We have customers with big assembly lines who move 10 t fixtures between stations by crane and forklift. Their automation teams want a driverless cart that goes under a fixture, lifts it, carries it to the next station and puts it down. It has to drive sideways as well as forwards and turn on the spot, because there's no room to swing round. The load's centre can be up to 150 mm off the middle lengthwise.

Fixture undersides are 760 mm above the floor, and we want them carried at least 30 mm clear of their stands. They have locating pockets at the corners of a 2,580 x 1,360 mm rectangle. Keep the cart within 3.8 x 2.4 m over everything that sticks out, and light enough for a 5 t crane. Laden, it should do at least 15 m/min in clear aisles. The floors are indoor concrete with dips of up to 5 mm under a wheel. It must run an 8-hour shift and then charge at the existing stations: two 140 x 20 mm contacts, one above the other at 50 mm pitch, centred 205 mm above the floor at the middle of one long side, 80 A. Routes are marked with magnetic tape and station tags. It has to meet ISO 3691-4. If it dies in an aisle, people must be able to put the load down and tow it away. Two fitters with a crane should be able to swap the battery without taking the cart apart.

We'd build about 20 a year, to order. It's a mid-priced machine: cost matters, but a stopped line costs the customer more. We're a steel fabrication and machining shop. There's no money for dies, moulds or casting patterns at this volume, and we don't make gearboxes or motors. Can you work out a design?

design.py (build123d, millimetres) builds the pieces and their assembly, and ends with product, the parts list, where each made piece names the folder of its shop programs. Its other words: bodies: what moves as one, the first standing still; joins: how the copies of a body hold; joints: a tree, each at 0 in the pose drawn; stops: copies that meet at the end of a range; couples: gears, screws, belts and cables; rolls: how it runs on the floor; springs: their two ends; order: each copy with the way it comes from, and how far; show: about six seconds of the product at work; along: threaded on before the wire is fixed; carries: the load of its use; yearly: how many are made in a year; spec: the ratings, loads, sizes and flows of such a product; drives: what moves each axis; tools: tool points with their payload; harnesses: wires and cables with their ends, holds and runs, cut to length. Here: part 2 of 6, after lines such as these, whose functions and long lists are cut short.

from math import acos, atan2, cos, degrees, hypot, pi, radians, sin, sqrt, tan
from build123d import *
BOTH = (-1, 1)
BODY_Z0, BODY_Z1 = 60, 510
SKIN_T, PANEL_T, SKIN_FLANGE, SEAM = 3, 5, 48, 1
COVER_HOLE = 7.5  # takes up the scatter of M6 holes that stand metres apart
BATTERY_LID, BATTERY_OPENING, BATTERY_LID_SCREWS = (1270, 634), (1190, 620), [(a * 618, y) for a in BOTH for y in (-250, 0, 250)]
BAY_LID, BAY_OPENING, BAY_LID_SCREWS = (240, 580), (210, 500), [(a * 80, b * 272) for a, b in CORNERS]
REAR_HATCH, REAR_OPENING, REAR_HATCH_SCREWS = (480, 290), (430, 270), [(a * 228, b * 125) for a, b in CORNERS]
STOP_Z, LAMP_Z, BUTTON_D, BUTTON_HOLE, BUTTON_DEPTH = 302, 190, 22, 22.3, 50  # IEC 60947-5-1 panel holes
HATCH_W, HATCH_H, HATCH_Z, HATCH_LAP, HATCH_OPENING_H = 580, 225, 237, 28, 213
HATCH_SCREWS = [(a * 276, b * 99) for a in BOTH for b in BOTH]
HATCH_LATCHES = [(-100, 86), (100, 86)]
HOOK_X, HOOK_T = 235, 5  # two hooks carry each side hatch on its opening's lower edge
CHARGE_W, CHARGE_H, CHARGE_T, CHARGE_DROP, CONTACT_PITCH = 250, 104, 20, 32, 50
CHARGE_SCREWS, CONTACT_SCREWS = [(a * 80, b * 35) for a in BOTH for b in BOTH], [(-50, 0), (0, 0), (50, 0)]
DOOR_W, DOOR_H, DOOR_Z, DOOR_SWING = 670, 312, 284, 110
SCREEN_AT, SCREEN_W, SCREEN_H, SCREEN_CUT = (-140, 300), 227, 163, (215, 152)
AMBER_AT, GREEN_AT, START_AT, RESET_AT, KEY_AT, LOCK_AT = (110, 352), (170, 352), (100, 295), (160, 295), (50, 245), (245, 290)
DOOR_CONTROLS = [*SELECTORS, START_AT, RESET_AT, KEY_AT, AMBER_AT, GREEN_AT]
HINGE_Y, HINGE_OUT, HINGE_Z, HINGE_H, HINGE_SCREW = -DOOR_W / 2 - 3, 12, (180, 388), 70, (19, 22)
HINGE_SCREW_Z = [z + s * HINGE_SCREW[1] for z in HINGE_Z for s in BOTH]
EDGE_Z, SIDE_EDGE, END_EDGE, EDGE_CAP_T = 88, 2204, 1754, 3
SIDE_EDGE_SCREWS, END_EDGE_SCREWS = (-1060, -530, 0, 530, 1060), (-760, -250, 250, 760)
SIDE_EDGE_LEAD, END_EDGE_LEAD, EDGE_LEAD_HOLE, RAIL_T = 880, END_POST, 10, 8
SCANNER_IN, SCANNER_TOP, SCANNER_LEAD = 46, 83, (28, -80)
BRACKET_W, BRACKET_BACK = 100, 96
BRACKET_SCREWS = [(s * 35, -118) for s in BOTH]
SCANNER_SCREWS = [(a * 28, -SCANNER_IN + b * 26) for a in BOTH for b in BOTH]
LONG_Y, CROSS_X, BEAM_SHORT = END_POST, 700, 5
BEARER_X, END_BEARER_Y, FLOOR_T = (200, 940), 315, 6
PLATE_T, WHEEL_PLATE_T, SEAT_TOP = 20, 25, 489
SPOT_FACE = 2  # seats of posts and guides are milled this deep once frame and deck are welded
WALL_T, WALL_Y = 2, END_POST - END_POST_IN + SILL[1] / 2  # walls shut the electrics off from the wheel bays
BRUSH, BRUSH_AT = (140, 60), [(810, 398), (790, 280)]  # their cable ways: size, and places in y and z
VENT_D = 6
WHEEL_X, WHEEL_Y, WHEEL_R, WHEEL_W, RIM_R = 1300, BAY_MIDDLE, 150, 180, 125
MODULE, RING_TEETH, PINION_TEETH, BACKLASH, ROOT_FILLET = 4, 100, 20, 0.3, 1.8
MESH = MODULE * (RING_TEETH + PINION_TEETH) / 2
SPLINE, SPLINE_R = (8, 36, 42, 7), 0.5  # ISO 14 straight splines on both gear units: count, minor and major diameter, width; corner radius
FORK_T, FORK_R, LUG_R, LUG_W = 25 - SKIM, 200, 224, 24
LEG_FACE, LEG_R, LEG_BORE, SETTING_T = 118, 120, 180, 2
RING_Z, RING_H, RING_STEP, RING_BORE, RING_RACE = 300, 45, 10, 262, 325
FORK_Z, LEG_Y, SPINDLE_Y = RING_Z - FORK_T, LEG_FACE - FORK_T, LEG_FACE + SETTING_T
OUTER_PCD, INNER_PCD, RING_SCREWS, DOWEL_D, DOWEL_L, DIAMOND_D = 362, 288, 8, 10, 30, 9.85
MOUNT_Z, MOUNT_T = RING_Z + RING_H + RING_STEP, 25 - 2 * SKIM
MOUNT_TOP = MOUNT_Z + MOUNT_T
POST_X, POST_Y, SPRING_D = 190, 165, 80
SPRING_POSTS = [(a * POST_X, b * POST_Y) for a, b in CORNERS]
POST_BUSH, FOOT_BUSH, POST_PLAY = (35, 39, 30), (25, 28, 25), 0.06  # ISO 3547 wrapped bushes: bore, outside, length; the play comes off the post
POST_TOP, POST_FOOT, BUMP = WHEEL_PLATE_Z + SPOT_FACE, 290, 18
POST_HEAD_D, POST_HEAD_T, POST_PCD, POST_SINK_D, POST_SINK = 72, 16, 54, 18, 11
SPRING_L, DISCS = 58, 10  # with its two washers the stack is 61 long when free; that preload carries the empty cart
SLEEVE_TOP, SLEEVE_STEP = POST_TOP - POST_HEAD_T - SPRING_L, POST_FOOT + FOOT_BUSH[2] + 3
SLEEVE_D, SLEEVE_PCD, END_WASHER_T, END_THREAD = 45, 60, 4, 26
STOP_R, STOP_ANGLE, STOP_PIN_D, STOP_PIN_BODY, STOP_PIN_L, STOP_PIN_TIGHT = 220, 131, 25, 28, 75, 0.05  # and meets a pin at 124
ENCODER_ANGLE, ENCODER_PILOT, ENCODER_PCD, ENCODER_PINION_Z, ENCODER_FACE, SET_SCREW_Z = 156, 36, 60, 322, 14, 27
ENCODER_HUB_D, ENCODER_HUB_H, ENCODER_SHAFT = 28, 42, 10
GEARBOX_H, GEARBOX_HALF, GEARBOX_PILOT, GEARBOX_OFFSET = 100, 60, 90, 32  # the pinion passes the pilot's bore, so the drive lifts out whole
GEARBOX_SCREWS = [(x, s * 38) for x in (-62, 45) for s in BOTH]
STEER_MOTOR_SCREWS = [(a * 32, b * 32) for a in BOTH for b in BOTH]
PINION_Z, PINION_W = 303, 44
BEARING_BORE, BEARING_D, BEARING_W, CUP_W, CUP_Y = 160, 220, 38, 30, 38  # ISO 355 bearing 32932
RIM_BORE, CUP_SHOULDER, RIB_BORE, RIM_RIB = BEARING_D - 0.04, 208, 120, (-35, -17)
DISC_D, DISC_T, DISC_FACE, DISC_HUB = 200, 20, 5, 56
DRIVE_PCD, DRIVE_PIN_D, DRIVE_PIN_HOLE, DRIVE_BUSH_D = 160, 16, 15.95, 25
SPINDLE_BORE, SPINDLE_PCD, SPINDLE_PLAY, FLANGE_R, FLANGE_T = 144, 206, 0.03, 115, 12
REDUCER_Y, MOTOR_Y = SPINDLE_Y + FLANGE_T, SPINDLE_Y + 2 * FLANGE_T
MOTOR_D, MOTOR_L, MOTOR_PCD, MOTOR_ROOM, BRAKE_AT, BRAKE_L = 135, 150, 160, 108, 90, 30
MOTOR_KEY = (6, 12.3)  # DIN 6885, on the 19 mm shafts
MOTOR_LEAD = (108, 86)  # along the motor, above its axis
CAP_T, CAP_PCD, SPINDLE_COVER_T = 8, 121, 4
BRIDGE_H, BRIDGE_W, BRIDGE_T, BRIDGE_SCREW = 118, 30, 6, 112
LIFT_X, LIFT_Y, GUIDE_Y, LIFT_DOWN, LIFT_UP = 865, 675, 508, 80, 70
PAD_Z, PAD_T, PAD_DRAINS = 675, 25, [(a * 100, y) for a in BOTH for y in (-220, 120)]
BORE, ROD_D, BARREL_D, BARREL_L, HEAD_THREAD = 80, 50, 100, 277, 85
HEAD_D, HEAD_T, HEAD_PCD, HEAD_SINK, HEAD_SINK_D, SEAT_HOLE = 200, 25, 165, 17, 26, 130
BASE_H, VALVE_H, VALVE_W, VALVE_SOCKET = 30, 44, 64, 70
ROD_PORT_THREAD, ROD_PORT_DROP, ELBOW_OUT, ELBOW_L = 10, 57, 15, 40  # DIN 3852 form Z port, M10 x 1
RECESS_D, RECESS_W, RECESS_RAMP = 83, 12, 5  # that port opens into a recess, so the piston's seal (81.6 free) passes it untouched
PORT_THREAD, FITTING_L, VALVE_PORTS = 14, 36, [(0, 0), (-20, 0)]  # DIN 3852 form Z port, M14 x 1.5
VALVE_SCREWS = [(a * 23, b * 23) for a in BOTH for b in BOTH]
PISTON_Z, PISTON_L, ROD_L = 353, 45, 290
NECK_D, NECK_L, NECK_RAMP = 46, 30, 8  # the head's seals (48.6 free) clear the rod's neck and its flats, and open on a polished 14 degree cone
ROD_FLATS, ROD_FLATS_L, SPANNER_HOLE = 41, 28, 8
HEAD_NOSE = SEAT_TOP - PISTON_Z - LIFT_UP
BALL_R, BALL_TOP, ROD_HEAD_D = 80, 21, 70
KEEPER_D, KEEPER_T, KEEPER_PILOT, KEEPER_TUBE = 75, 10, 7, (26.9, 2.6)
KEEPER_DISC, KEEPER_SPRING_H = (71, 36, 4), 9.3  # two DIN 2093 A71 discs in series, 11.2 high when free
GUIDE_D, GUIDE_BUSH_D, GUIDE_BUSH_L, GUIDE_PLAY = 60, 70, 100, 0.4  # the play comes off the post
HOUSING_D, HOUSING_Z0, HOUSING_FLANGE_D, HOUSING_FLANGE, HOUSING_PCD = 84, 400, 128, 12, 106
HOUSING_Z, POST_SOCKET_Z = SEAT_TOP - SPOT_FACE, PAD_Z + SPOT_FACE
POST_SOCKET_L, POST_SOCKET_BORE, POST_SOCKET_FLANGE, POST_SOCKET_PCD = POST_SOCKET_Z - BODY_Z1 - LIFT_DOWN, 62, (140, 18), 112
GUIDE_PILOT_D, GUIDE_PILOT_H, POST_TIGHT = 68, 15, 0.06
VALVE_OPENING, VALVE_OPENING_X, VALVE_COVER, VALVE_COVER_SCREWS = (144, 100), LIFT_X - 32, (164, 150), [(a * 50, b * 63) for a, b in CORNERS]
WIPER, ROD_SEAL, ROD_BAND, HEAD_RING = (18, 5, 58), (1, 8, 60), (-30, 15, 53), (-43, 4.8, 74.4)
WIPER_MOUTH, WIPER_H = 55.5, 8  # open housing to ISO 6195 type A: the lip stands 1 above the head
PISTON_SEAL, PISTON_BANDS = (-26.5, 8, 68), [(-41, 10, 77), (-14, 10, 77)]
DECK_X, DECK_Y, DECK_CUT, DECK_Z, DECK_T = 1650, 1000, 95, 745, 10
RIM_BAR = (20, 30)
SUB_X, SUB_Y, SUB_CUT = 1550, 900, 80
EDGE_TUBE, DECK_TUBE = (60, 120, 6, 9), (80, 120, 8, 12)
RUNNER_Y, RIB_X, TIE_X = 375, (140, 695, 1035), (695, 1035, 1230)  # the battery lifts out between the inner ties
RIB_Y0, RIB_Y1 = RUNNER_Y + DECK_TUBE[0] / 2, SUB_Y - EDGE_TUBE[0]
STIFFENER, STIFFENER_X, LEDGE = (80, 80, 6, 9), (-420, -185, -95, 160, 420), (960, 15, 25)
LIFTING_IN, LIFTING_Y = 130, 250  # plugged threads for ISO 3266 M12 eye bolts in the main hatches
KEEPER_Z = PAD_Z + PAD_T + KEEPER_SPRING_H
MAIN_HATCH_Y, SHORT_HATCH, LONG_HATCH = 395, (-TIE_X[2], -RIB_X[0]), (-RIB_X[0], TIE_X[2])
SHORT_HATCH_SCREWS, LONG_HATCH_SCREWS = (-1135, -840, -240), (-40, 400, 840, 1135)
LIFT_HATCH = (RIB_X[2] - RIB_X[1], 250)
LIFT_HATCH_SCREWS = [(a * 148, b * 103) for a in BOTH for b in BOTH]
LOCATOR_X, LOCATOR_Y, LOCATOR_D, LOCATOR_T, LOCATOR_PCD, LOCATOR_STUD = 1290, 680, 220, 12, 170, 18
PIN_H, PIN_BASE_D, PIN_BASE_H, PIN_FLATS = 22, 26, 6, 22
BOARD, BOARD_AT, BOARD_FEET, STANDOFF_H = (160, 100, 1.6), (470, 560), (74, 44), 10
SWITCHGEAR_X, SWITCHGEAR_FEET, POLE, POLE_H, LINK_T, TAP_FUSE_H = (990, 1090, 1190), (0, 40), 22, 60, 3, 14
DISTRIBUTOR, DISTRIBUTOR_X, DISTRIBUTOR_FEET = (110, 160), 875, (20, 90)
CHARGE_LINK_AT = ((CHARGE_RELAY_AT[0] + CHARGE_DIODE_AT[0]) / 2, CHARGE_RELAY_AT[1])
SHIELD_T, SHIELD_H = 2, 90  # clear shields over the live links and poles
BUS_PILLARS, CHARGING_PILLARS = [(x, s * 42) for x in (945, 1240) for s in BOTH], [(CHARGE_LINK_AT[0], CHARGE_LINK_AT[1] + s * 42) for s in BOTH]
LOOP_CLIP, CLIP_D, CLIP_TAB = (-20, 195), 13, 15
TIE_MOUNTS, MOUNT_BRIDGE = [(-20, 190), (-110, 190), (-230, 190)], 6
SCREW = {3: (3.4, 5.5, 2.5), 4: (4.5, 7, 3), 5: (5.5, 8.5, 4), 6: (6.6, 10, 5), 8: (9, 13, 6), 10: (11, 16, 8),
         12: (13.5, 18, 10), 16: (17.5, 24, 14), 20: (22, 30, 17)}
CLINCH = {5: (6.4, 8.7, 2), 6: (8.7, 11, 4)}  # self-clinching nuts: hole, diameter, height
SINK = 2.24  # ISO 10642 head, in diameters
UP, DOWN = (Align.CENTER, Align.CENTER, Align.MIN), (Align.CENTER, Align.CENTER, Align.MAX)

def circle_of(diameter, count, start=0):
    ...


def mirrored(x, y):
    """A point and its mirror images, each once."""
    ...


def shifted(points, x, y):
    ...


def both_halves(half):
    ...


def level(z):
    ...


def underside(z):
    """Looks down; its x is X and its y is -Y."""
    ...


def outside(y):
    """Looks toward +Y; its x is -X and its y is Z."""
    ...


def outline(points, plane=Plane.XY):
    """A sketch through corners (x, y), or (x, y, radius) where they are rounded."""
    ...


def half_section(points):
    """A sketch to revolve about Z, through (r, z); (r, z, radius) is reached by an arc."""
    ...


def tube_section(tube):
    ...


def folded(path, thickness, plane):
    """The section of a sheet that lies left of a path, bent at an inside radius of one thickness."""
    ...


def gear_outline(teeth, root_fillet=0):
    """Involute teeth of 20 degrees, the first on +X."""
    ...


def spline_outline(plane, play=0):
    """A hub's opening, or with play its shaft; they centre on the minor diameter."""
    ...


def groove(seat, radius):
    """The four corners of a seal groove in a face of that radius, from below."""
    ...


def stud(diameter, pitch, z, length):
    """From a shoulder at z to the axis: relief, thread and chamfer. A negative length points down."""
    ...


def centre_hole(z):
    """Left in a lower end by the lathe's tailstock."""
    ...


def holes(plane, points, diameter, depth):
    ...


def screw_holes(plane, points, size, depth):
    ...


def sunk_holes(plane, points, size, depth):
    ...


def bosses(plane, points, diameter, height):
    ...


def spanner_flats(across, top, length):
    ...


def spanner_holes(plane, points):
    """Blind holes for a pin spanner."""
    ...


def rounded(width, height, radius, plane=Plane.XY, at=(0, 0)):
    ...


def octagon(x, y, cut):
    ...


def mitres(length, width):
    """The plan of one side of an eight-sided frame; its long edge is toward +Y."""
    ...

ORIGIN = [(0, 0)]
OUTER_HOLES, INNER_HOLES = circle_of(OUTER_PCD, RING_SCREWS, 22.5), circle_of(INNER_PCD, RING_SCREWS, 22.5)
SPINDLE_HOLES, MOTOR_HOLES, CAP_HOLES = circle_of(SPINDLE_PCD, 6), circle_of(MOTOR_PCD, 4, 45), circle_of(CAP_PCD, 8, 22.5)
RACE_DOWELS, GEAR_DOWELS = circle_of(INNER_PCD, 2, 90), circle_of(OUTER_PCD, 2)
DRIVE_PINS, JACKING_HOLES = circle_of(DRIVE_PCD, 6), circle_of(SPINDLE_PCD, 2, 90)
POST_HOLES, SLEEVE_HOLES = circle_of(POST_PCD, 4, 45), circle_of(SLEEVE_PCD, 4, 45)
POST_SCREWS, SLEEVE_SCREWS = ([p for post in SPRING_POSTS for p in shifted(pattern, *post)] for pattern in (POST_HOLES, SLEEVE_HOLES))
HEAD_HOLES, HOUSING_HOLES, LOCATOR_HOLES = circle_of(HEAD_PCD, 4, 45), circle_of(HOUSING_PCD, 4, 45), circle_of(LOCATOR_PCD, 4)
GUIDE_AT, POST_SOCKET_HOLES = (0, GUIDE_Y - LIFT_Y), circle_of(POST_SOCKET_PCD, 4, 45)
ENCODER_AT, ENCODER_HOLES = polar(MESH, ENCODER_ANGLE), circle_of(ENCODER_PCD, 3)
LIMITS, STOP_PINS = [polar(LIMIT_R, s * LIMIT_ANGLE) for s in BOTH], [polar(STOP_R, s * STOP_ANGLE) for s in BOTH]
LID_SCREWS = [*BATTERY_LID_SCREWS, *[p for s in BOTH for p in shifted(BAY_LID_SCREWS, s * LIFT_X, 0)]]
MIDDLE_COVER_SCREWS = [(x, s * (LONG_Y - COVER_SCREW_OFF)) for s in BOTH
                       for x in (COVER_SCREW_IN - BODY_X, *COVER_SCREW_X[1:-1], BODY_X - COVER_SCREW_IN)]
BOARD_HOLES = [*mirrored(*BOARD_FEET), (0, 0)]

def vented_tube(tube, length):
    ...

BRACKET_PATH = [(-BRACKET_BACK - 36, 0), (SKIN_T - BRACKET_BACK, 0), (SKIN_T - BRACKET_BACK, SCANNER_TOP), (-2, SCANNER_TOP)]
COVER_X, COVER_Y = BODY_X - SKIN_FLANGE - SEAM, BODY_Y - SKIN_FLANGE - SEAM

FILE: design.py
def make_middle_cover():
    with BuildPart() as cover:
        with BuildSketch():
            RectangleRounded(2 * COVER_X, 2 * (LONG_Y - SEAM), 3)
            RectangleRounded(*BATTERY_OPENING, 10, mode=Mode.SUBTRACT)
            with Locations(*mirrored(LIFT_X, 0)):
                RectangleRounded(*BAY_OPENING, 10, mode=Mode.SUBTRACT)
        extrude(amount=SKIN_T)
        holes(level(SKIN_T), MIDDLE_COVER_SCREWS, COVER_HOLE, SKIN_T)
        holes(level(SKIN_T), LID_SCREWS, CLINCH[6][0], SKIN_T)
    return cover.part


def lid(size, screws, finger_holes=()):
    with BuildPart() as piece:
        extrude(rounded(*size, 5), SKIN_T)
        holes(level(SKIN_T), screws, COVER_HOLE, SKIN_T)
        if finger_holes:
            holes(level(SKIN_T), finger_holes, 30, SKIN_T)
    return piece.part


def make_battery_lid():
    return lid(BATTERY_LID, BATTERY_LID_SCREWS, mirrored(300, 0))


def make_bay_lid():  # over the fuses, and over the flow divider
    return lid(BAY_LID, BAY_LID_SCREWS)


def make_rear_hatch():  # before the oil filler and the pack's valves
    return lid(REAR_HATCH, REAR_HATCH_SCREWS)


def make_valve_cover():  # under each holding valve
    return lid(VALVE_COVER, VALVE_COVER_SCREWS)


def hatch_blank():
    extrude(rounded(HATCH_W, HATCH_H, 3), PANEL_T)
    screw_holes(level(PANEL_T), HATCH_SCREWS, 6, PANEL_T)
    holes(level(PANEL_T), HATCH_LATCHES, BUTTON_HOLE, PANEL_T)


def make_charging_hatch():
    with BuildPart() as hatch:
        hatch_blank()
        screw_holes(level(PANEL_T), shifted(CHARGE_SCREWS, 0, -CHARGE_DROP), 6, PANEL_T)
        extrude(rounded(60, 90, 8, at=(0, -CHARGE_DROP)), PANEL_T, mode=Mode.SUBTRACT)
    return hatch.part


def make_service_hatch():
    with BuildPart() as hatch:
        hatch_blank()
    return hatch.part


def make_hatch_hook():  # x runs inward from the hatch's back, y up from the opening's edge
    throat = SKIN_T + 1
    with BuildPart() as hook:
        extrude(outline([(0, 0), (throat, 0), (throat, -5), (throat + 3, -8), (14, -8, 2), (14, 16, 8), (0, 16)]), HOOK_T / 2, both=True)
    return hook.part


def make_control_door():
    top = level(PANEL_T)
    with BuildPart() as door:
        extrude(rounded(DOOR_W, DOOR_H, 3), PANEL_T)
        extrude(rounded(*SCREEN_CUT, 2, at=(SCREEN_AT[0], SCREEN_AT[1] - DOOR_Z)), PANEL_T, mode=Mode.SUBTRACT)
        holes(top, shifted([*DOOR_CONTROLS, LOCK_AT], 0, -DOOR_Z), BUTTON_HOLE, PANEL_T)
        holes(top, [(HINGE_Y + HINGE_SCREW[0], z - DOOR_Z) for z in HINGE_SCREW_Z], 5, PANEL_T)
    return door.part


def make_scanner_bracket():
    with BuildPart() as bracket:
        extrude(folded(BRACKET_PATH, SKIN_T, Plane.YZ), BRACKET_W / 2, both=True)
        screw_holes(level(SKIN_T), BRACKET_SCREWS, 5, SKIN_T)
        screw_holes(level(SCANNER_TOP + SKIN_T), SCANNER_SCREWS, 5, SKIN_T)
    return bracket.part


# Safety edges: sections in (out, up). The rubber slides over the rail's lips, and its rib presses the switch strip
# after 2 mm, then buckles and leaves 35 mm to stop in.
RAIL_SECTION = both_halves([(0, 13), (4, 13), (4, 17), (RAIL_T, 17)])
EDGE_OUTSIDE = [(0.5, 23), (26, 23, 40), (60, 7, 8)]
EDGE_INSIDE = [(0.5, 13.3), (3.8, 13.3), (3.8, 17.2), (8.2, 17.2), (8.2, 13.3), (12, 13.3), (12, 19), (25, 19, 30), (55, 5), (55, 2), (16, 2)]


def edge_rail(length, screws, lead):
    with BuildPart() as rail:
        extrude(outline(RAIL_SECTION, Plane.YZ), length / 2, both=True)
        sunk_holes(outside(RAIL_T), [(x, 0) for x in screws], 5, RAIL_T)
        screw_holes(outside(RAIL_T), [(x, 0) for x in screws], 6, RAIL_T)
        holes(outside(RAIL_T), [(-lead, 0)], EDGE_LEAD_HOLE, RAIL_T)
    return rail.part


def edge_rubber(length):
    with BuildPart() as rubber:
        extrude(outline(both_halves(EDGE_OUTSIDE) + both_halves(EDGE_INSIDE)[::-1], Plane.YZ), length / 2, both=True)
    return rubber.part


def make_side_edge_rail():
    return edge_rail(SIDE_EDGE, SIDE_EDGE_SCREWS, SIDE_EDGE_LEAD)


def make_end_edge_rail():
    return edge_rail(END_EDGE, END_EDGE_SCREWS, END_EDGE_LEAD)


def make_side_edge_rubber():
    return edge_rubber(SIDE_EDGE)


def make_end_edge_rubber():
    return edge_rubber(END_EDGE)


def make_edge_cap():
    with BuildPart() as cap:
        extrude(outline(both_halves(EDGE_OUTSIDE)), EDGE_CAP_T / 2, both=True)
    return cap.part


# ---- Deck
def make_deck_plate():
    with BuildPart() as plate:
        with BuildSketch():
            Polygon(*octagon(DECK_X, DECK_Y, DECK_CUT), align=None)
            RectangleRounded(2 * (LONG_HATCH[1] + SEAM), 2 * (MAIN_HATCH_Y + SEAM), 6, mode=Mode.SUBTRACT)
            with Locations(*mirrored(LIFT_X, LIFT_Y)):
                RectangleRounded(LIFT_HATCH[0] + 2 * SEAM, LIFT_HATCH[1] + 2 * SEAM, 6, mode=Mode.SUBTRACT)
            with Locations(*mirrored(LOCATOR_X, LOCATOR_Y)):
                Circle(LOCATOR_D / 2 + SEAM, mode=Mode.SUBTRACT)
        extrude(amount=DECK_T)
    return plate.part


def deck_hatch(length, width, screws, lifting=()):
    with BuildPart() as hatch:
        extrude(rounded(length - 2 * SEAM, width - 2 * SEAM, 5), DECK_T)
        sunk_holes(level(DECK_T), screws, 8, DECK_T)
        if lifting:
            holes(level(DECK_T), lifting, 12, DECK_T)
    return hatch.part


def lifting_points(span):
    return mirrored((span[1] - span[0]) / 2 - LIFTING_IN, LIFTING_Y)


def main_hatch(span, screws):
    return deck_hatch(span[1] - span[0], 2 * MAIN_HATCH_Y, [(x - sum(span) / 2, s * RUNNER_Y) for x in screws for s in BOTH], lifting_points(span))


def make_long_hatch():
    return main_hatch(LONG_HATCH, LONG_HATCH_SCREWS)


def make_short_hatch():
    return main_hatch(SHORT_HATCH, SHORT_HATCH_SCREWS)


def make_lift_hatch():
    return deck_hatch(*LIFT_HATCH, LIFT_HATCH_SCREWS)


def make_hatch_stiffener():
    return vented_tube(STIFFENER, 2 * RUNNER_Y - DECK_TUBE[0] - BEAM_SHORT)


def make_hatch_ledge():  # carries the stiffeners' ends; it is tacked to its runner with the hatches screwed down
    with BuildPart() as ledge:
        Box(*LEDGE)
    return ledge.part


def rim_bar(length):
    with BuildPart() as bar:
        extrude(mitres(length, RIM_BAR[0]), RIM_BAR[1] / 2, both=True)
    return bar.part


def make_side_rim_bar():
    return rim_bar(2 * (DECK_X - DECK_CUT))


def make_end_rim_bar():
    return rim_bar(2 * (DECK_Y - DECK_CUT))


def make_corner_rim_bar():
    return rim_bar(DECK_CUT * sqrt(2))


def edge_tube(length):
    with BuildPart() as tube:
        extrude(tube_section(EDGE_TUBE), length / 2 + 1, both=True)
        extrude(mitres(length, EDGE_TUBE[0]), EDGE_TUBE[1], both=True, mode=Mode.INTERSECT)
        holes(Plane.XZ.offset(EDGE_TUBE[0] / 2), ORIGIN, VENT_D, EDGE_TUBE[2])
    return tube.part


def make_deck_side_tube():
    return edge_tube(2 * (SUB_X - SUB_CUT))


def make_deck_end_tube():
    return edge_tube(2 * (SUB_Y - SUB_CUT))


def make_deck_corner_tube():
    return edge_tube(SUB_CUT * sqrt(2))


def make_deck_runner():
    with BuildPart() as runner:
        extrude(tube_section(DECK_TUBE), SUB_X - EDGE_TUBE[0], both=True)
        holes(level(DECK_TUBE[1] / 2), [(x, 0) for x in SHORT_HATCH_SCREWS + LONG_HATCH_SCREWS], 8, DECK_TUBE[2])
    return runner.part


def make_deck_tie():
    return vented_tube(DECK_TUBE, 2 * RUNNER_Y - DECK_TUBE[0])


def make_deck_rib():
    return vented_tube(DECK_TUBE, RIB_Y1 - RIB_Y0)


def make_hatch_rib():  # tapped above and below, so that it serves on either side of a hatch
    screws = [(LIFT_Y + y - (RIB_Y0 + RIB_Y1) / 2, LIFT_HATCH[0] / 2 - x) for x, y in LIFT_HATCH_SCREWS if x > 0]
    with BuildPart() as rib:
        extrude(tube_section(DECK_TUBE), (RIB_Y1 - RIB_Y0) / 2, both=True)
        holes(level(DECK_TUBE[1] / 2), screws, 8, DECK_TUBE[1])
    return rib.part


def make_lift_pad():
    with BuildPart() as pad:
        corners = octagon((LIFT_HATCH[0] - DECK_TUBE[0]) / 2, (RIB_Y1 - RIB_Y0) / 2, 15)
        extrude(outline(shifted(corners, 0, (RIB_Y0 + RIB_Y1) / 2 - LIFT_Y)), PAD_T)
        holes(level(PAD_T), ORIGIN, 34, PAD_T)
        screw_holes(level(PAD_T), PAD_DRAINS, 6, PAD_T)  # they drain the pocket under the lift hatch
        holes(level(PAD_T), [GUIDE_AT], GUIDE_PILOT_D, PAD_T)
        holes(level(SPOT_FACE), [GUIDE_AT], POST_SOCKET_FLANGE[0] + 4, SPOT_FACE)
        holes(level(PAD_T), shifted(POST_SOCKET_HOLES, *GUIDE_AT), 12, PAD_T)
    return pad.part


def make_locator_seat():
    x0, x1 = RIB_X[2] + DECK_TUBE[0] / 2 - LOCATOR_X, SUB_X - EDGE_TUBE[0] - LOCATOR_X
    with BuildPart() as seat:
        extrude(outline(shifted(octagon((x1 - x0) / 2, LOCATOR_D / 2 + 20, 25), (x0 + x1) / 2, 0)), PLATE_T)
        holes(level(PLATE_T), LOCATOR_HOLES, 8, PLATE_T)
        holes(level(PLATE_T), ORIGIN, 30, PLATE_T)
    return seat.part


def make_locator_disc():
    radius, boss = LOCATOR_D / 2, LOCATOR_T - LOCATOR_STUD
    with BuildPart() as disc:
        revolve(half_section([(6, boss), (14, boss), (14, 0), (radius - 1, 0), (radius, 1), (radius, DECK_T), (radius - 2, LOCATOR_T),
                              (6, LOCATOR_T)]), Axis.Z)
        sunk_holes(level(LOCATOR_T), LOCATOR_HOLES, 8, LOCATOR_T)
    return disc.part


def make_locating_dome():
    with BuildPart() as dome:
        revolve(half_section([(0, 42), (4, 42), (28, 18, 24), (28, 0), *stud(12, 1.75, 0, -LOCATOR_STUD)]), Axis.Z)
        spanner_holes(Plane.ZY.offset(28), [(9, 0)])
    return dome.part


def make_deck_pin():
    with BuildPart() as pin:
        revolve(half_section([(0, PIN_H), (6, PIN_H), (9, PIN_H - 3), (9, PIN_BASE_H), (PIN_BASE_D / 2, PIN_BASE_H), (PIN_BASE_D / 2, 0),
                              *stud(12, 1.75, 0, -LOCATOR_STUD)]), Axis.Z)
        spanner_flats(PIN_FLATS, PIN_BASE_H, PIN_BASE_H)
    return pin.part


# ---- Lift cylinders and guides. The cylinders are double-acting: oil over the pistons lowers the deck and holds it down.
def make_cylinder_head():  # its nose is the upper stop of the lift
    bore, spigot, thread, flange = ROD_D / 2 + 0.25, BORE / 2 - 0.05, HEAD_THREAD / 2, HEAD_D / 2
    inner = [(bore + 1, -HEAD_NOSE), (bore, 1 - HEAD_NOSE), *groove(ROD_BAND, bore), *groove(ROD_SEAL, bore), *groove(WIPER, bore)[:3],
             (WIPER_MOUTH / 2, WIPER[0] + WIPER[1]), (WIPER_MOUTH / 2, HEAD_T)]
    outer = [(34, -HEAD_NOSE), (34, -50), (spigot - 1, -50), (spigot, -48), *groove(HEAD_RING, spigot), (spigot, -25), (thread - 1.5, -25),
             (thread, -23.5), (thread, -5), (thread - 1.5, -5), (thread - 1.5, 0), (flange, 0), (flange, HEAD_T - 1), (flange - 1, HEAD_T)]
    with BuildPart() as head:
        revolve(half_section(outer + inner[::-1]), Axis.Z)
        screw_holes(level(HEAD_T), HEAD_HOLES, 16, HEAD_T)
        holes(level(HEAD_T), HEAD_HOLES, HEAD_SINK_D, HEAD_SINK)
    return head.part


PORT_RECESS = shifted(both_halves([(BORE / 2, RECESS_W / 2 + RECESS_RAMP), (RECESS_D / 2, RECESS_W / 2)]), 0, -ROD_PORT_DROP)


def make_cylinder_barrel():  # bevelled for the weld to its base
    bore, thread, wall = BORE / 2, HEAD_THREAD / 2, BARREL_D / 2
    with BuildPart() as barrel:
        revolve(half_section([(thread, 0), (wall, 0), (wall, 7 - BARREL_L), (wall - 7, -BARREL_L), (bore, -BARREL_L), *PORT_RECESS[::-1], (bore, -35),
                              (bore + 1, -31), (thread + 0.5, -31), (thread + 0.5, -25), (thread, -25)]), Axis.Z)
        holes(Plane.ZY.offset(wall), [(-ROD_PORT_DROP, 0)], ROD_PORT_THREAD, wall - bore + 1)
    return barrel.part


def make_cylinder_base():
    wall, spigot = BARREL_D / 2, BORE / 2 - 0.15
    with BuildPart() as base:
        revolve(half_section([(4, -BASE_H), (wall - 1, -BASE_H), (wall, 1 - BASE_H), (wall, 0), (spigot, 0), (spigot, 9), (spigot - 1, 10), (4, 10)]), Axis.Z)
        holes(underside(-BASE_H), VALVE_SCREWS, 6, 16)
        # The oil comes in at the side, and reaches the piston only through the valve underneath.
        holes(Plane.ZY.offset(wall), [(-BASE_H / 2, 0)], PORT_THREAD, wall + VALVE_PORTS[1][0] + 5)
        holes(underside(-BASE_H), VALVE_PORTS[1:], 7, BASE_H / 2)
    return base.part


def make_piston():
    radius = BORE / 2 - 0.25
    with BuildPart() as piston:
        revolve(half_section([(0, -PISTON_L), (radius - 1, -PISTON_L), (radius, 1 - PISTON_L), *groove(PISTON_BANDS[0], radius),
                              *groove(PISTON_SEAL, radius), *groove(PISTON_BANDS[1], radius), (radius, -1), (radius - 1, 0),
                              *stud(20, 2.5, 0, 30)]), Axis.Z)
        spanner_holes(underside(-PISTON_L), circle_of(50, 2))
    return piston.part


def make_piston_rod():
    radius, neck, tapped_depth = ROD_D / 2, NECK_D / 2, 42
    with BuildPart() as rod:
        revolve(half_section([(0, tapped_depth), (10, tapped_depth), (10, 0), (radius - 1, 0), (radius, 3), (radius, ROD_L - NECK_L - NECK_RAMP),
                              (neck, ROD_L - NECK_L), (neck, ROD_L - 1), (neck - 1, ROD_L), (10, ROD_L), (10, ROD_L - tapped_depth),
                              (0, ROD_L - tapped_depth)]), Axis.Z)
        spanner_flats(ROD_FLATS, ROD_L, ROD_FLATS_L)
    return rod.part


def on_ball(radius):
    """A point of the sphere between rod head and rod seat, above the rod's end."""
    return radius, BALL_TOP - BALL_R + sqrt(BALL_R ** 2 - radius ** 2)


def make_rod_head():
    socket, radius = NECK_D / 2 + 0.1, ROD_HEAD_D / 2
    with BuildPart() as head:
        revolve(half_section([(14, 0), on_ball(14), (*on_ball(radius), BALL_R), (radius, -8), (socket + 1, -8), (socket, -7), (socket, 0)]), Axis.Z)
    return head.part


def make_rod_seat():
    top, radius = PAD_Z - PISTON_Z - ROD_L, ROD_HEAD_D / 2
    lip = on_ball(radius - 2)
    with BuildPart() as seat:
        revolve(half_section([on_ball(16), (*lip, BALL_R), (radius, lip[1]), (radius, top), (16, top)]), Axis.Z)
    return seat.part


def plain_ring(bore, diameter, height):
    with BuildPart() as ring:
        Cylinder(diameter / 2, height, align=UP)
        Hole(bore / 2)
    return ring.part


def make_keeper_plate():  # its pilot centres the two disc springs
    bore, pilot, radius = SCREW[20][0] / 2, KEEPER_DISC[1] / 2 - 0.25, KEEPER_D / 2
    with BuildPart() as plate:
        revolve(half_section([(bore, -KEEPER_PILOT), (pilot - 1, -KEEPER_PILOT), (pilot, 1 - KEEPER_PILOT), (pilot, 0), (radius, 0),
                              (radius, KEEPER_T - 1), (radius - 1, KEEPER_T), (bore, KEEPER_T)]), Axis.Z)
    return plate.part


def make_keeper_sleeve():  # takes the keeper screw's 200 N m; ground to suit its pad, it sets the disc springs' preload
    diameter, wall = KEEPER_TUBE
    return plain_ring(diameter - 2 * wall, diameter, KEEPER_Z - KEEPER_PILOT - PISTON_Z - ROD_L)


def make_guide_post():  # pressed into its socket; its head is the pilot in the lift pad
    radius, seat, head = (GUIDE_D - GUIDE_PLAY) / 2, (POST_SOCKET_BORE + POST_TIGHT) / 2, GUIDE_PILOT_D / 2 - 0.02
    foot = HOUSING_Z0 - LIFT_UP - POST_SOCKET_Z
    with BuildPart() as post:
        revolve(half_section([(0, foot), (radius - 2, foot), (radius, foot + 4), (radius, -POST_SOCKET_L), (seat, 4 - POST_SOCKET_L), (seat, 0),
                              (head, 0), (head, GUIDE_PILOT_H - 1), (head - 1, GUIDE_PILOT_H), (0, GUIDE_PILOT_H)]), Axis.Z)
        centre_hole(foot)
    return post.part


def make_post_socket():  # its lower face is the lower stop of the lift
    bore, wall, (diameter, thickness) = POST_SOCKET_BORE / 2, HOUSING_D / 2, POST_SOCKET_FLANGE
    with BuildPart() as socket:
        revolve(outline([(bore, -POST_SOCKET_L), (wall, -POST_SOCKET_L), (wall, -thickness, 3), (diameter / 2, -thickness), (diameter / 2, -1),
                         (diameter / 2 - 1, 0), (bore + 1, 0), (bore, -1)], Plane.XZ), Axis.Z)
        screw_holes(level(0), POST_SOCKET_HOLES, 12, thickness)
    return socket.part


def make_guide_housing():  # piloted in the cylinder seat's bore
    wall, bore, flange = HOUSING_D / 2 - 0.02, GUIDE_BUSH_D / 2, HOUSING_FLANGE_D / 2
    foot, top = HOUSING_Z0 - HOUSING_Z, BODY_Z1 - HOUSING_Z
    with BuildPart() as housing:
        revolve(half_section([(32, foot), (wall - 1, foot), (wall, foot + 1), (wall, 0), (flange, 0), (flange, HOUSING_FLANGE), (wall, HOUSING_FLANGE),
                              (wall, top), (bore + 1, top), (bore, top - 2), (bore, foot + 8), (32, foot + 8)]), Axis.Z)
        screw_holes(level(HOUSING_FLANGE), HOUSING_HOLES, 10, HOUSING_FLANGE)
    return housing.part


# ---- Wheel module
def make_mounting_plate():  # turned over for the mirrored corners
    top, r = level(MOUNT_T), SPRING_D / 2
    x, y = POST_X + r, POST_Y + r
    with BuildPart() as plate:
        extrude(outline([(x, -y, r), (x, y, r), (-x, y, r), (-x, 145, 13), (-260, 145, 20), (-315, 60, 20),
                         (-315, -62, 15), (-x, -62, 15), (-x, -y, r)]), MOUNT_T)
        holes(top, ORIGIN, 236, MOUNT_T)
        screw_holes(top, INNER_HOLES, 12, MOUNT_T)
        holes(top, RACE_DOWELS, DOWEL_D, MOUNT_T)
        holes(top, SPRING_POSTS, SLEEVE_D, MOUNT_T)
        screw_holes(top, SLEEVE_SCREWS, 6, MOUNT_T)
        holes(top, [(-MESH, 0)], GEARBOX_PILOT, MOUNT_T)
        holes(top, shifted(GEARBOX_SCREWS, -MESH, 0), 8, MOUNT_T)
        holes(top, [ENCODER_AT], ENCODER_PILOT, MOUNT_T)
        holes(top, shifted(ENCODER_HOLES, *ENCODER_AT), 5, MOUNT_T)
        holes(top, LIMITS, 12, MOUNT_T)
        holes(top, STOP_PINS, STOP_PIN_D, MOUNT_T)
    return plate.part


def make_steering_stop_pin():  # pressed in up to its shoulder
    seat, body, top = (STOP_PIN_D + STOP_PIN_TIGHT) / 2, STOP_PIN_BODY / 2, MOUNT_T - 1
    with BuildPart() as pin:
        revolve(half_section([(0, -STOP_PIN_L), (body - 1, -STOP_PIN_L), (body, 1 - STOP_PIN_L), (body, 0), (seat, 0), (seat, top - 2),
                              (seat - 1, top), (0, top)]), Axis.Z)
    return pin.part


def make_spring_post():  # runs in two bushes 92 apart; the shoulder between its journals ends the travel before the springs are flat
    upper, lower, head = (POST_BUSH[0] - POST_PLAY) / 2, (FOOT_BUSH[0] - POST_PLAY) / 2, POST_HEAD_D / 2
    foot, shoulder = POST_FOOT - POST_TOP, SLEEVE_STEP + BUMP - POST_TOP
    with BuildPart() as post:
        revolve(outline([(0, foot), (lower - 1, foot), (lower, foot + 2), (lower, shoulder, 1.5), (upper - 1, shoulder), (upper, shoulder + 3),
                         (upper, -POST_HEAD_T, 3), (head, -POST_HEAD_T), (head, -1), (head - 1, 0), (0, 0)], Plane.XZ), Axis.Z)
        holes(level(0), POST_HOLES, 10, POST_HEAD_T)
        holes(underside(foot), ORIGIN, 10, END_THREAD)
    return post.part


def make_post_sleeve():  # its two bushes are pressed in flush with its ends
    upper, lower, seat, head = POST_BUSH[1] / 2, FOOT_BUSH[1] / 2, SLEEVE_D / 2 - 0.01, POST_HEAD_D / 2
    foot, step, top = (z - MOUNT_TOP for z in (POST_FOOT, SLEEVE_STEP, SLEEVE_TOP))
    with BuildPart() as sleeve:
        revolve(half_section([(lower, foot + 1), (lower + 0.5, foot), (seat - 1, foot), (seat, foot + 2), (seat, 0), (head, 0), (head, top),
                              (upper + 0.5, top), (upper, top - 1), (upper, step), (lower, step)]), Axis.Z)
        holes(underside(0), SLEEVE_HOLES, 6, top)
    return sleeve.part


def make_fork_plate():
    with BuildPart() as plate:
        with BuildSketch():
            Circle(FORK_R)
            Rectangle(LUG_R, LUG_W, align=(Align.MIN, Align.CENTER))
            RectangleRounded(2 * LEG_Y, 2 * LEG_Y, 10, mode=Mode.SUBTRACT)
            SlotOverall(340, 44, rotation=90, mode=Mode.SUBTRACT)  # the motor's cable rises at one end
        extrude(amount=FORK_T)
        screw_holes(level(FORK_T), OUTER_HOLES, 12, FORK_T)
        holes(level(FORK_T), GEAR_DOWELS, DOWEL_D, FORK_T)
        holes(level(FORK_T), mirrored(BRIDGE_SCREW, 0), 6, FORK_T)
    return plate.part


def make_fork_leg():
    with BuildPart() as leg:
        with BuildSketch():
            Circle(LEG_R)
            Rectangle(2 * LEG_R, FORK_Z - WHEEL_R, align=(Align.CENTER, Align.MIN))
        extrude(amount=FORK_T)
        holes(level(FORK_T), ORIGIN, LEG_BORE, FORK_T)
        holes(level(FORK_T), SPINDLE_HOLES, 10, FORK_T)
    return leg.part


BRIDGE_HALF = [(-124, 0), (-90, 0), (-34, BRIDGE_H - BRIDGE_T)]
BRIDGE_PATH = BRIDGE_HALF + [(-x, z) for x, z in BRIDGE_HALF[::-1]]


def make_cable_bridge():
    with BuildPart() as bridge:
        extrude(folded(BRIDGE_PATH, BRIDGE_T, Plane.XZ), BRIDGE_W / 2, both=True)
        screw_holes(level(BRIDGE_T), mirrored(BRIDGE_SCREW, 0), 6, BRIDGE_T)
        holes(level(BRIDGE_H), [(CLIP_TAB, 0)], 6, BRIDGE_T)
    return bridge.part


def make_spindle():  # z is the distance from the wheel's middle; the standing cone slides on its g6 seat, and two jacking threads draw it
    bore, seat, land, shoulder = SPINDLE_BORE / 2, (BEARING_BORE - SPINDLE_PLAY) / 2, (LEG_BORE - SPINDLE_PLAY) / 2, CUP_Y + BEARING_W
    with BuildPart() as spindle:
        revolve(half_section([(bore, CUP_Y), (seat - 1, CUP_Y), (seat, CUP_Y + 2), (seat, shoulder), (land - 1, shoulder),
                              (land, shoulder + 3), (land, SPINDLE_Y), (FLANGE_R, SPINDLE_Y), (FLANGE_R, REDUCER_Y),
                              (bore + 1, REDUCER_Y), (bore, REDUCER_Y - 1)]), Axis.Z)
        screw_holes(level(REDUCER_Y), SPINDLE_HOLES, 10, FLANGE_T)
        holes(level(REDUCER_Y), JACKING_HOLES, 8, FLANGE_T)
    return spindle.part


def make_spindle_cover():
    with BuildPart() as cover:
        Cylinder(FLANGE_R, SPINDLE_COVER_T, align=UP)
        screw_holes(level(SPINDLE_COVER_T), SPINDLE_HOLES, 10, SPINDLE_COVER_T)
    return cover.part

def make_wheel_rim():  # bores N7, with a shoulder for each bearing cup; seals and tyre are pressed flush with its faces
    bore, shoulder, seat, half = RIM_BORE / 2, CUP_SHOULDER / 2, RIM_R + 0.04, WHEEL_W / 2
    side = [(shoulder, CUP_Y), (bore, CUP_Y), (bore, half - 1), (bore + 1, half), (seat - 1, half), (seat, half - 3)]
    rib = [(shoulder, RIM_RIB[0]), (RIB_BORE / 2 + 1, RIM_RIB[0]), (RIB_BORE / 2, RIM_RIB[0] + 1), (RIB_BORE / 2, RIM_RIB[1]), (shoulder, RIM_RIB[1])]
    with BuildPart() as rim:
        revolve(half_section(both_halves(side) + rib), Axis.Z)
        holes(level(RIM_RIB[1]), DRIVE_PINS, DRIVE_PIN_HOLE, RIM_RIB[1] - RIM_RIB[0])
    return rim.part


def keyway(key, length):
    Box(key[1], key[0], 2 * length, align=(Align.MIN, Align.CENTER, Align.CENTER), mode=Mode.SUBTRACT)


def make_drive_disc():  # turns the rim's pins through elastic bushes, so that the reducer's shaft carries torque only
    wall, bore = DISC_D / 2, SPLINE[1] / 2
    with BuildPart() as disc:
        revolve(half_section([(bore, -DISC_HUB), (34, -DISC_HUB), (35, 1 - DISC_HUB), (35, -DISC_T), (wall - 1, -DISC_T), (wall, 1 - DISC_T),
                              (wall, 0), (bore + 1, 0), (bore, -1)]), Axis.Z)
        extrude(spline_outline(level(0)), -DISC_HUB, mode=Mode.SUBTRACT)
        holes(level(0), DRIVE_PINS, DRIVE_BUSH_D, DISC_T)
    return disc.part


def make_setting_ring():  # lies under a spindle's flange; ground to suit its fork, it sets the play of the tapered bearings
    with BuildPart() as ring:
        Cylinder(FLANGE_R, SETTING_T, align=UP)
        Hole(LEG_BORE / 2 + 1)
        screw_holes(level(SETTING_T), SPINDLE_HOLES, 10, SETTING_T)
    return ring.part


def make_motor_cap():
    radius, spigot = MOTOR_D / 2, MOTOR_ROOM / 2 - 0.1
    with BuildPart() as cap:
        revolve(half_section([(0, -3), (spigot - 0.5, -3), (spigot, -2.5), (spigot, 0), (radius, 0), (radius, CAP_T - 1), (radius - 1, CAP_T),
                              (26, CAP_T), (25, CAP_T + 1), (0, CAP_T + 1)]), Axis.Z)
        sunk_holes(level(CAP_T), CAP_HOLES, 4, CAP_T)
    return cap.part


def make_steering_pinion():
    with BuildPart() as pinion:
        extrude(gear_outline(PINION_TEETH, ROOT_FILLET), PINION_W)
        with Locations(level(PINION_W)):
            CounterSinkHole(SPLINE[1] / 2, SPLINE[1] / 2 + 0.5, counter_sink_angle=90)
        extrude(spline_outline(level(0)), PINION_W, mode=Mode.SUBTRACT)
    return pinion.part


def make_encoder_pinion():
    with BuildPart() as pinion:
        extrude(gear_outline(PINION_TEETH, ROOT_FILLET), ENCODER_FACE)
        Cylinder(ENCODER_HUB_D / 2, ENCODER_HUB_H, align=UP)
        Hole(ENCODER_SHAFT / 2)
        holes(Plane.YZ.offset(ENCODER_HUB_D / 2), [(0, SET_SCREW_Z)], 5, ENCODER_HUB_D / 2)
    return pinion.part


# ---- Made electrics
LINK_PITCH = SWITCHGEAR_X[1] - SWITCHGEAR_X[0] - 2 * POLE


def make_copper_link():
    with BuildPart() as link:
        with BuildSketch():
            SlotCenterToCenter(LINK_PITCH, 25)
        extrude(amount=LINK_T)
        screw_holes(level(LINK_T), mirrored(LINK_PITCH / 2, 0), 8, LINK_T)
    return link.part


def make_bus_shield():  # its narrow end lies between the distributor's plugs
    x0, x1, x2 = DISTRIBUTOR_X - DISTRIBUTOR[0] / 2 - 10, DISTRIBUTOR_X + DISTRIBUTOR[0] / 2, BUS_PILLARS[-1][0] + 15
    with BuildPart() as shield:
        extrude(outline(both_halves([(x0, 24, 5), (x1, 24, 5), (x1, 57, 5), (x2, 57, 5)])), SHIELD_T)
        screw_holes(level(SHIELD_T), BUS_PILLARS, 6, SHIELD_T)
    return shield.part


def make_charging_shield():
    with BuildPart() as shield:
        extrude(rounded(210, 114, 5, at=CHARGE_LINK_AT), SHIELD_T)
        screw_holes(level(SHIELD_T), CHARGING_PILLARS, 6, SHIELD_T)
    return shield.part


def make_corner_board():
    with BuildPart() as board:
        Box(*BOARD, align=UP)
        holes(level(BOARD[2]), BOARD_HOLES, 3.2, BOARD[2])
    return board.part


# ---- Standard parts
def key_socket(top, across, depth):
    with BuildSketch(level(top)) as sketch:
        RegularPolygon(across / 2, 6, major_radius=False)
    extrude(sketch.sketch, -depth, mode=Mode.SUBTRACT)


def make_cap_screw(size, length, low_head=None):
    height = low_head or size
    with BuildPart() as screw:
        Cylinder(size / 2, length, align=DOWN)
        Cylinder(SCREW[size][1] / 2, height, align=UP)
        key_socket(height, SCREW[size][2], 0.55 * height)
    return screw.part


def make_hex_screw(size, length, across, height):
    with BuildPart() as screw:
        with BuildSketch():
            RegularPolygon(across / 2, 6, major_radius=False)
        extrude(amount=height)
        Cylinder(size / 2, length, align=DOWN)
    return screw.part


def make_button_screw(size, length):
    head, height, key = {5: (4.75, 2.75, 3), 6: (5.25, 3.3, 4)}[size]
    with BuildPart() as screw:
        revolve(half_section([(0, -length), (size / 2, -length), (size / 2, 0), (head, 0), (head, 0.5), (0.6 * key, height, -head), (0, height)]), Axis.Z)
        key_socket(height, key, 2)
    return screw.part


def make_sunk_screw(size, length):
    head = SINK * size / 2
    with BuildPart() as screw:
        revolve(half_section([(0, -length), (size / 2, -length), (size / 2, size / 2 - head), (head, 0), (0, 0)]), Axis.Z)
        key_socket(0, {4: 2.5, 5: 3, 6: 4, 8: 5}[size], 0.44 * size)
    return screw.part


def make_set_screw(size, length):
    with BuildPart() as screw:
        Cylinder(size / 2, length, align=DOWN)
        chamfer(screw.edges().filter_by(GeomType.CIRCLE), size / 10)
        key_socket(0, size / 2, 0.4 * size)
    return screw.part


def make_pin(diameter, length):
    with BuildPart() as pin:
        Cylinder(diameter / 2, length, align=UP)
        chamfer(pin.edges().filter_by(GeomType.CIRCLE), diameter / 10)
    return pin.part


def make_diamond_pin():  # its relieved head clocks a slewing ring, and takes up 0.35 either way in its distance from the round dowel
    shank, head, half = DOWEL_D / 2, DIAMOND_D / 2, DOWEL_L / 2
    with BuildPart() as pin:
        revolve(half_section([(0, 0), (shank - 1, 0), (shank, 1), (shank, half), (head, half), (head, DOWEL_L - 1), (head - 1, DOWEL_L), (0, DOWEL_L)]), Axis.Z)
        for s in BOTH:
            extrude(outline([(-6, 0), (0, s * 4), (6, 0), (6, s * 6), (-6, s * 6)], level(DOWEL_L)), -half, mode=Mode.SUBTRACT)
    return pin.part


def make_nut(size, across, height, collar=0):
    with BuildPart() as nut:
        with BuildSketch():
            RegularPolygon(across / 2, 6, major_radius=False)
        extrude(amount=height)
        Cylinder(0.44 * across, height + collar, align=UP)
        Hole(size / 2)
    return nut.part


def make_clinch_nut(size):
    shank, diameter, height = CLINCH[size]
    with BuildPart() as nut:
        Cylinder(diameter / 2, height, align=UP)
        Cylinder(shank / 2, 0.9, align=DOWN)
        Hole(size / 2)
    return nut.part


def make_o_ring(bore, cord):
    with BuildPart() as ring:
        Torus((bore + cord) / 2, cord / 2)
    return ring.part


def make_seal(seat, running, fill=0.8):
    """A seal or wear ring that reaches from its groove's root to the running diameter."""
    with BuildPart() as seal:
        Cylinder(max(seat[2], running) / 2, fill * seat[1])
        Hole(min(seat[2], running) / 2)
    return seal.part


def make_cable_clip(bore):
    """A P-clip: the cable runs along X over the origin, the tab points to +Y."""
    with BuildPart() as clip:
        with Locations((0, 0, bore / 2 + 2)):
            Cylinder(bore / 2 + 2, 14, rotation=(0, 90, 0))
        Box(14, CLIP_TAB + 7, 2, align=(Align.CENTER, Align.MIN, Align.MIN))
        holes(Plane.YZ.offset(7), [(0, bore / 2 + 2)], bore, 14)
        screw_holes(level(2), [(0, CLIP_TAB)], 6, 2)
    return clip.part


def make_tie_mount():
    """The cable runs along X, and its tie passes under the bridge."""
    with BuildPart() as mount:
        extrude(rounded(28, 28, 2), 2)
        Box(12, 6, MOUNT_BRIDGE, align=UP)
        with Locations(level(2)):
            Box(7, 6, 2.5, align=UP, mode=Mode.SUBTRACT)
    return mount.part


def make_stud_mount(size, diameter, height):
    """A standoff or rubber mount: a stud below, a tapped hole above."""
    with BuildPart() as mount:
        Cylinder(diameter / 2, height, align=UP)
        Cylinder(size / 2, FLOOR_T, align=DOWN)
        holes(level(height), ORIGIN, size, 0.7 * height)
    return mount.part


def make_grommet(wall, hole=12, bore=7):
    seat, inner = hole / 2, bore / 2
    with BuildPart() as grommet:
        revolve(half_section([(inner, -1.5), (seat, -1.5), (seat + 0.8, 0), (seat, 0), (seat, wall), (seat + 1.5, wall), (seat + 1.5, wall + 1.5),
                              (inner, wall + 1.5)]), Axis.Z)
    return grommet.part


def make_brush_grommet():
    with BuildPart() as grommet:
        extrude(rounded(*BRUSH, 15), WALL_T / 2, both=True)
        for z in (WALL_T / 2, -WALL_T / 2 - 2):
            extrude(rounded(BRUSH[0] + 3, BRUSH[1] + 3, 16.5, level(z)), 2)
        extrude(rounded(BRUSH[0] - 6, BRUSH[1] - 6, 12), WALL_T + 2, both=True, mode=Mode.SUBTRACT)
    return grommet.part


# ---- Bought units of the wheel module
def make_tyre():  # drawn as pressed on; its free band is 0.3 smaller than the rim
    with BuildPart() as tyre:
        revolve(outline(both_halves([(RIM_R, WHEEL_W / 2), (WHEEL_R, WHEEL_W / 2 - 2, 5)]), Plane.XZ), Axis.Z)
    return tyre.part


def make_bearing_cup():
    with BuildPart() as cup:
        revolve(half_section([(99, 0), (BEARING_D / 2, 0), (BEARING_D / 2, CUP_W), (106, CUP_W)]), Axis.Z)
    return cup.part


def make_bearing_cone():
    with BuildPart() as cone:
        revolve(half_section([(BEARING_BORE / 2, 0), (98.95, 0), (105.95, CUP_W), (93, CUP_W + 4), (93, BEARING_W), (BEARING_BORE / 2, BEARING_W)]), Axis.Z)
    return cone.part


def make_hub_seal():
    with BuildPart() as seal:
        revolve(half_section([(BEARING_D / 2, 0), (BEARING_D / 2, 13), (92, 13), (LEG_BORE / 2 - 0.3, 5), (93, 4), (95, 10), (107, 10), (107, 0)]), Axis.Z)
    return seal.part


def make_slewing_gear():
    with BuildPart() as ring:
        extrude(gear_outline(RING_TEETH), RING_H)
        Hole(RING_RACE / 2 + 0.05)
        with Locations((0, 0, (RING_H + RING_STEP) / 2)):
            Cylinder(RING_RACE / 2 + 6.05, 16.1, mode=Mode.SUBTRACT)
        holes(underside(0), OUTER_HOLES, 12, 28)
        holes(underside(0), GEAR_DOWELS, DOWEL_D, DOWEL_L / 2)
    return ring.part


def make_slewing_race():
    with BuildPart() as ring:
        Cylinder(RING_RACE / 2, RING_H, align=DOWN)
        with Locations((0, 0, -(RING_H + RING_STEP) / 2)):
            Cylinder(RING_RACE / 2 + 6, 16)  # the row of balls
        Hole(RING_BORE / 2)
        holes(level(0), INNER_HOLES, 12, 28)
        holes(level(0), RACE_DOWELS, DOWEL_D, DOWEL_L / 2)
    return ring.part


def make_disc_spring_stack():
    washer, thick, rim = 2, 3, SPRING_D / 2
    step = (SPRING_L - 2 * washer) / DISCS
    with BuildPart() as stack:
        Cylinder(rim, SPRING_L, align=UP)
        Hole(18)
        for face in (underside(0), level(SPRING_L)):
            holes(face, ORIGIN, 42, washer + step - thick)
        for k in range(1, DISCS, 2):
            z = washer + k * step
            revolve(half_section([(20, z), (rim + 0.5, z - step + thick), (rim + 0.5, z + step - thick)]), Axis.Z, mode=Mode.SUBTRACT)
    return stack.part


def shaft_key(key, z, length):
    with Locations((0, 0, z)):
        Box(key[1] - 0.3, key[0], length, align=(Align.MIN, Align.CENTER, Align.MIN))


def make_traction_reducer():  # z is the distance from the wheel's middle
    body = SPINDLE_BORE / 2 - 0.03
    with BuildPart() as case:
        revolve(half_section([(25.05, DISC_FACE + 3), (body - 1, DISC_FACE + 3), (body - 1, 110), (body, 112), (body, REDUCER_Y), (FLANGE_R, REDUCER_Y),
                              (FLANGE_R, MOTOR_Y), (47.5, MOTOR_Y), (47.5, MOTOR_Y - 4), (20.05, MOTOR_Y - 4), (20.05, 105), (58, 105), (58, 25), (25.05, 25)]), Axis.Z)
        screw_holes(level(MOTOR_Y), SPINDLE_HOLES, 10, FLANGE_T)
        holes(level(MOTOR_Y), MOTOR_HOLES, 8, FLANGE_T)
    return case.part


def make_reducer_carrier():
    with BuildPart() as carrier:
        revolve(half_section([(0, DISC_FACE), (25, DISC_FACE), (25, 25.05), (56, 25.05), (56, 75), (0, 75)]), Axis.Z)
        extrude(spline_outline(level(DISC_FACE), 0.03), 1 - DISC_HUB)
        holes(underside(DISC_FACE + 1 - DISC_HUB), ORIGIN, 10, END_THREAD)
    return carrier.part


def make_reducer_sun():
    with BuildPart() as sun:
        revolve(half_section([(0, 75.1), (24, 75.1), (24, 104.95), (20, 104.95), (20, 136), (9.5, 136), (9.5, 105), (0, 105)]), Axis.Z)
        with Locations(level(136)):
            keyway(MOTOR_KEY, 31)
    return sun.part


def make_traction_motor():
    with BuildPart() as motor:
        Cylinder(MOTOR_D / 2, MOTOR_L, align=UP)
        Cylinder(47.48, 3, align=DOWN)
        with BuildSketch():
            for turn in (45, 135):
                SlotCenterToCenter(MOTOR_PCD, 18, rotation=turn)
        extrude(amount=10)
        with Locations((0, MOTOR_LEAD[1] - 6, MOTOR_LEAD[0])):
            Box(40, 36, 32, align=UP)
        screw_holes(level(10), MOTOR_HOLES, 8, 10)
        holes(level(MOTOR_L), ORIGIN, MOTOR_ROOM, MOTOR_L - BRAKE_AT)
        holes(level(75.05), ORIGIN, 72, 55.1)
        Hole(9.55)
        holes(level(MOTOR_L), CAP_HOLES, 4, 12)
    return motor.part


def make_rotor(shaft, nose, tail, diameter, start, length, key=MOTOR_KEY):
    with BuildPart() as rotor:
        bosses(level(-nose), ORIGIN, shaft, nose + tail)
        bosses(level(start), ORIGIN, diameter, length)
        if key:
            shaft_key(key, 2 - nose, 25)
    return rotor.part


def make_steering_gearbox():  # the same above and below, so that it serves either hand
    face = Plane.XZ.offset(GEARBOX_HALF)
    with BuildPart() as case:
        extrude(rounded(135, 2 * GEARBOX_HALF, 3, at=(-7.5, 0)), GEARBOX_H / 2, both=True)
        Cylinder(GEARBOX_PILOT / 2 - 0.02, GEARBOX_H + 6)
        Cylinder(43, 76.1, mode=Mode.SUBTRACT)
        Hole(24.05)
        screw_holes(level(GEARBOX_H / 2), GEARBOX_SCREWS, 8, GEARBOX_H)
        for plane in (level(GEARBOX_H / 2), underside(-GEARBOX_H / 2)):
            holes(plane, GEARBOX_SCREWS, 15, 15)
        holes(face, [(-GEARBOX_OFFSET, 0)], 28.1, 70.05)
        holes(face, [(-GEARBOX_OFFSET, 0)], 70, 4)
        holes(face.offset(-7.95), [(-GEARBOX_OFFSET, 0)], 36.1, 6.1)
        holes(face, shifted(STEER_MOTOR_SCREWS, -GEARBOX_OFFSET, 0), 6, 12)
    return case.part


def make_gearbox_output():
    middle = MOUNT_TOP + GEARBOX_H / 2 - PINION_Z
    inside = [(24, -38), (42, -38), (42, -15), (17, -15), (17, 30), (30, 30), (30, 38), (24, 38), (24, 52), (0, 52)]
    with BuildPart() as shaft:
        revolve(half_section([(0, PINION_W), (24, PINION_W), *shifted(inside, 0, middle)]), Axis.Z)
        extrude(spline_outline(level(1), 0.03), PINION_W - 1)
        holes(underside(1), ORIGIN, 10, END_THREAD)
    return shaft.part


def make_gearbox_input():
    with BuildPart() as shaft:
        revolve(half_section([(0, -70), (14, -70), (14, -14), (18, -14), (18, -8), (14, -8), (14, -4), (9.5, -4), (9.5, -36), (0, -36)]), Axis.Z)
        keyway(MOTOR_KEY, 36)
    return shaft.part
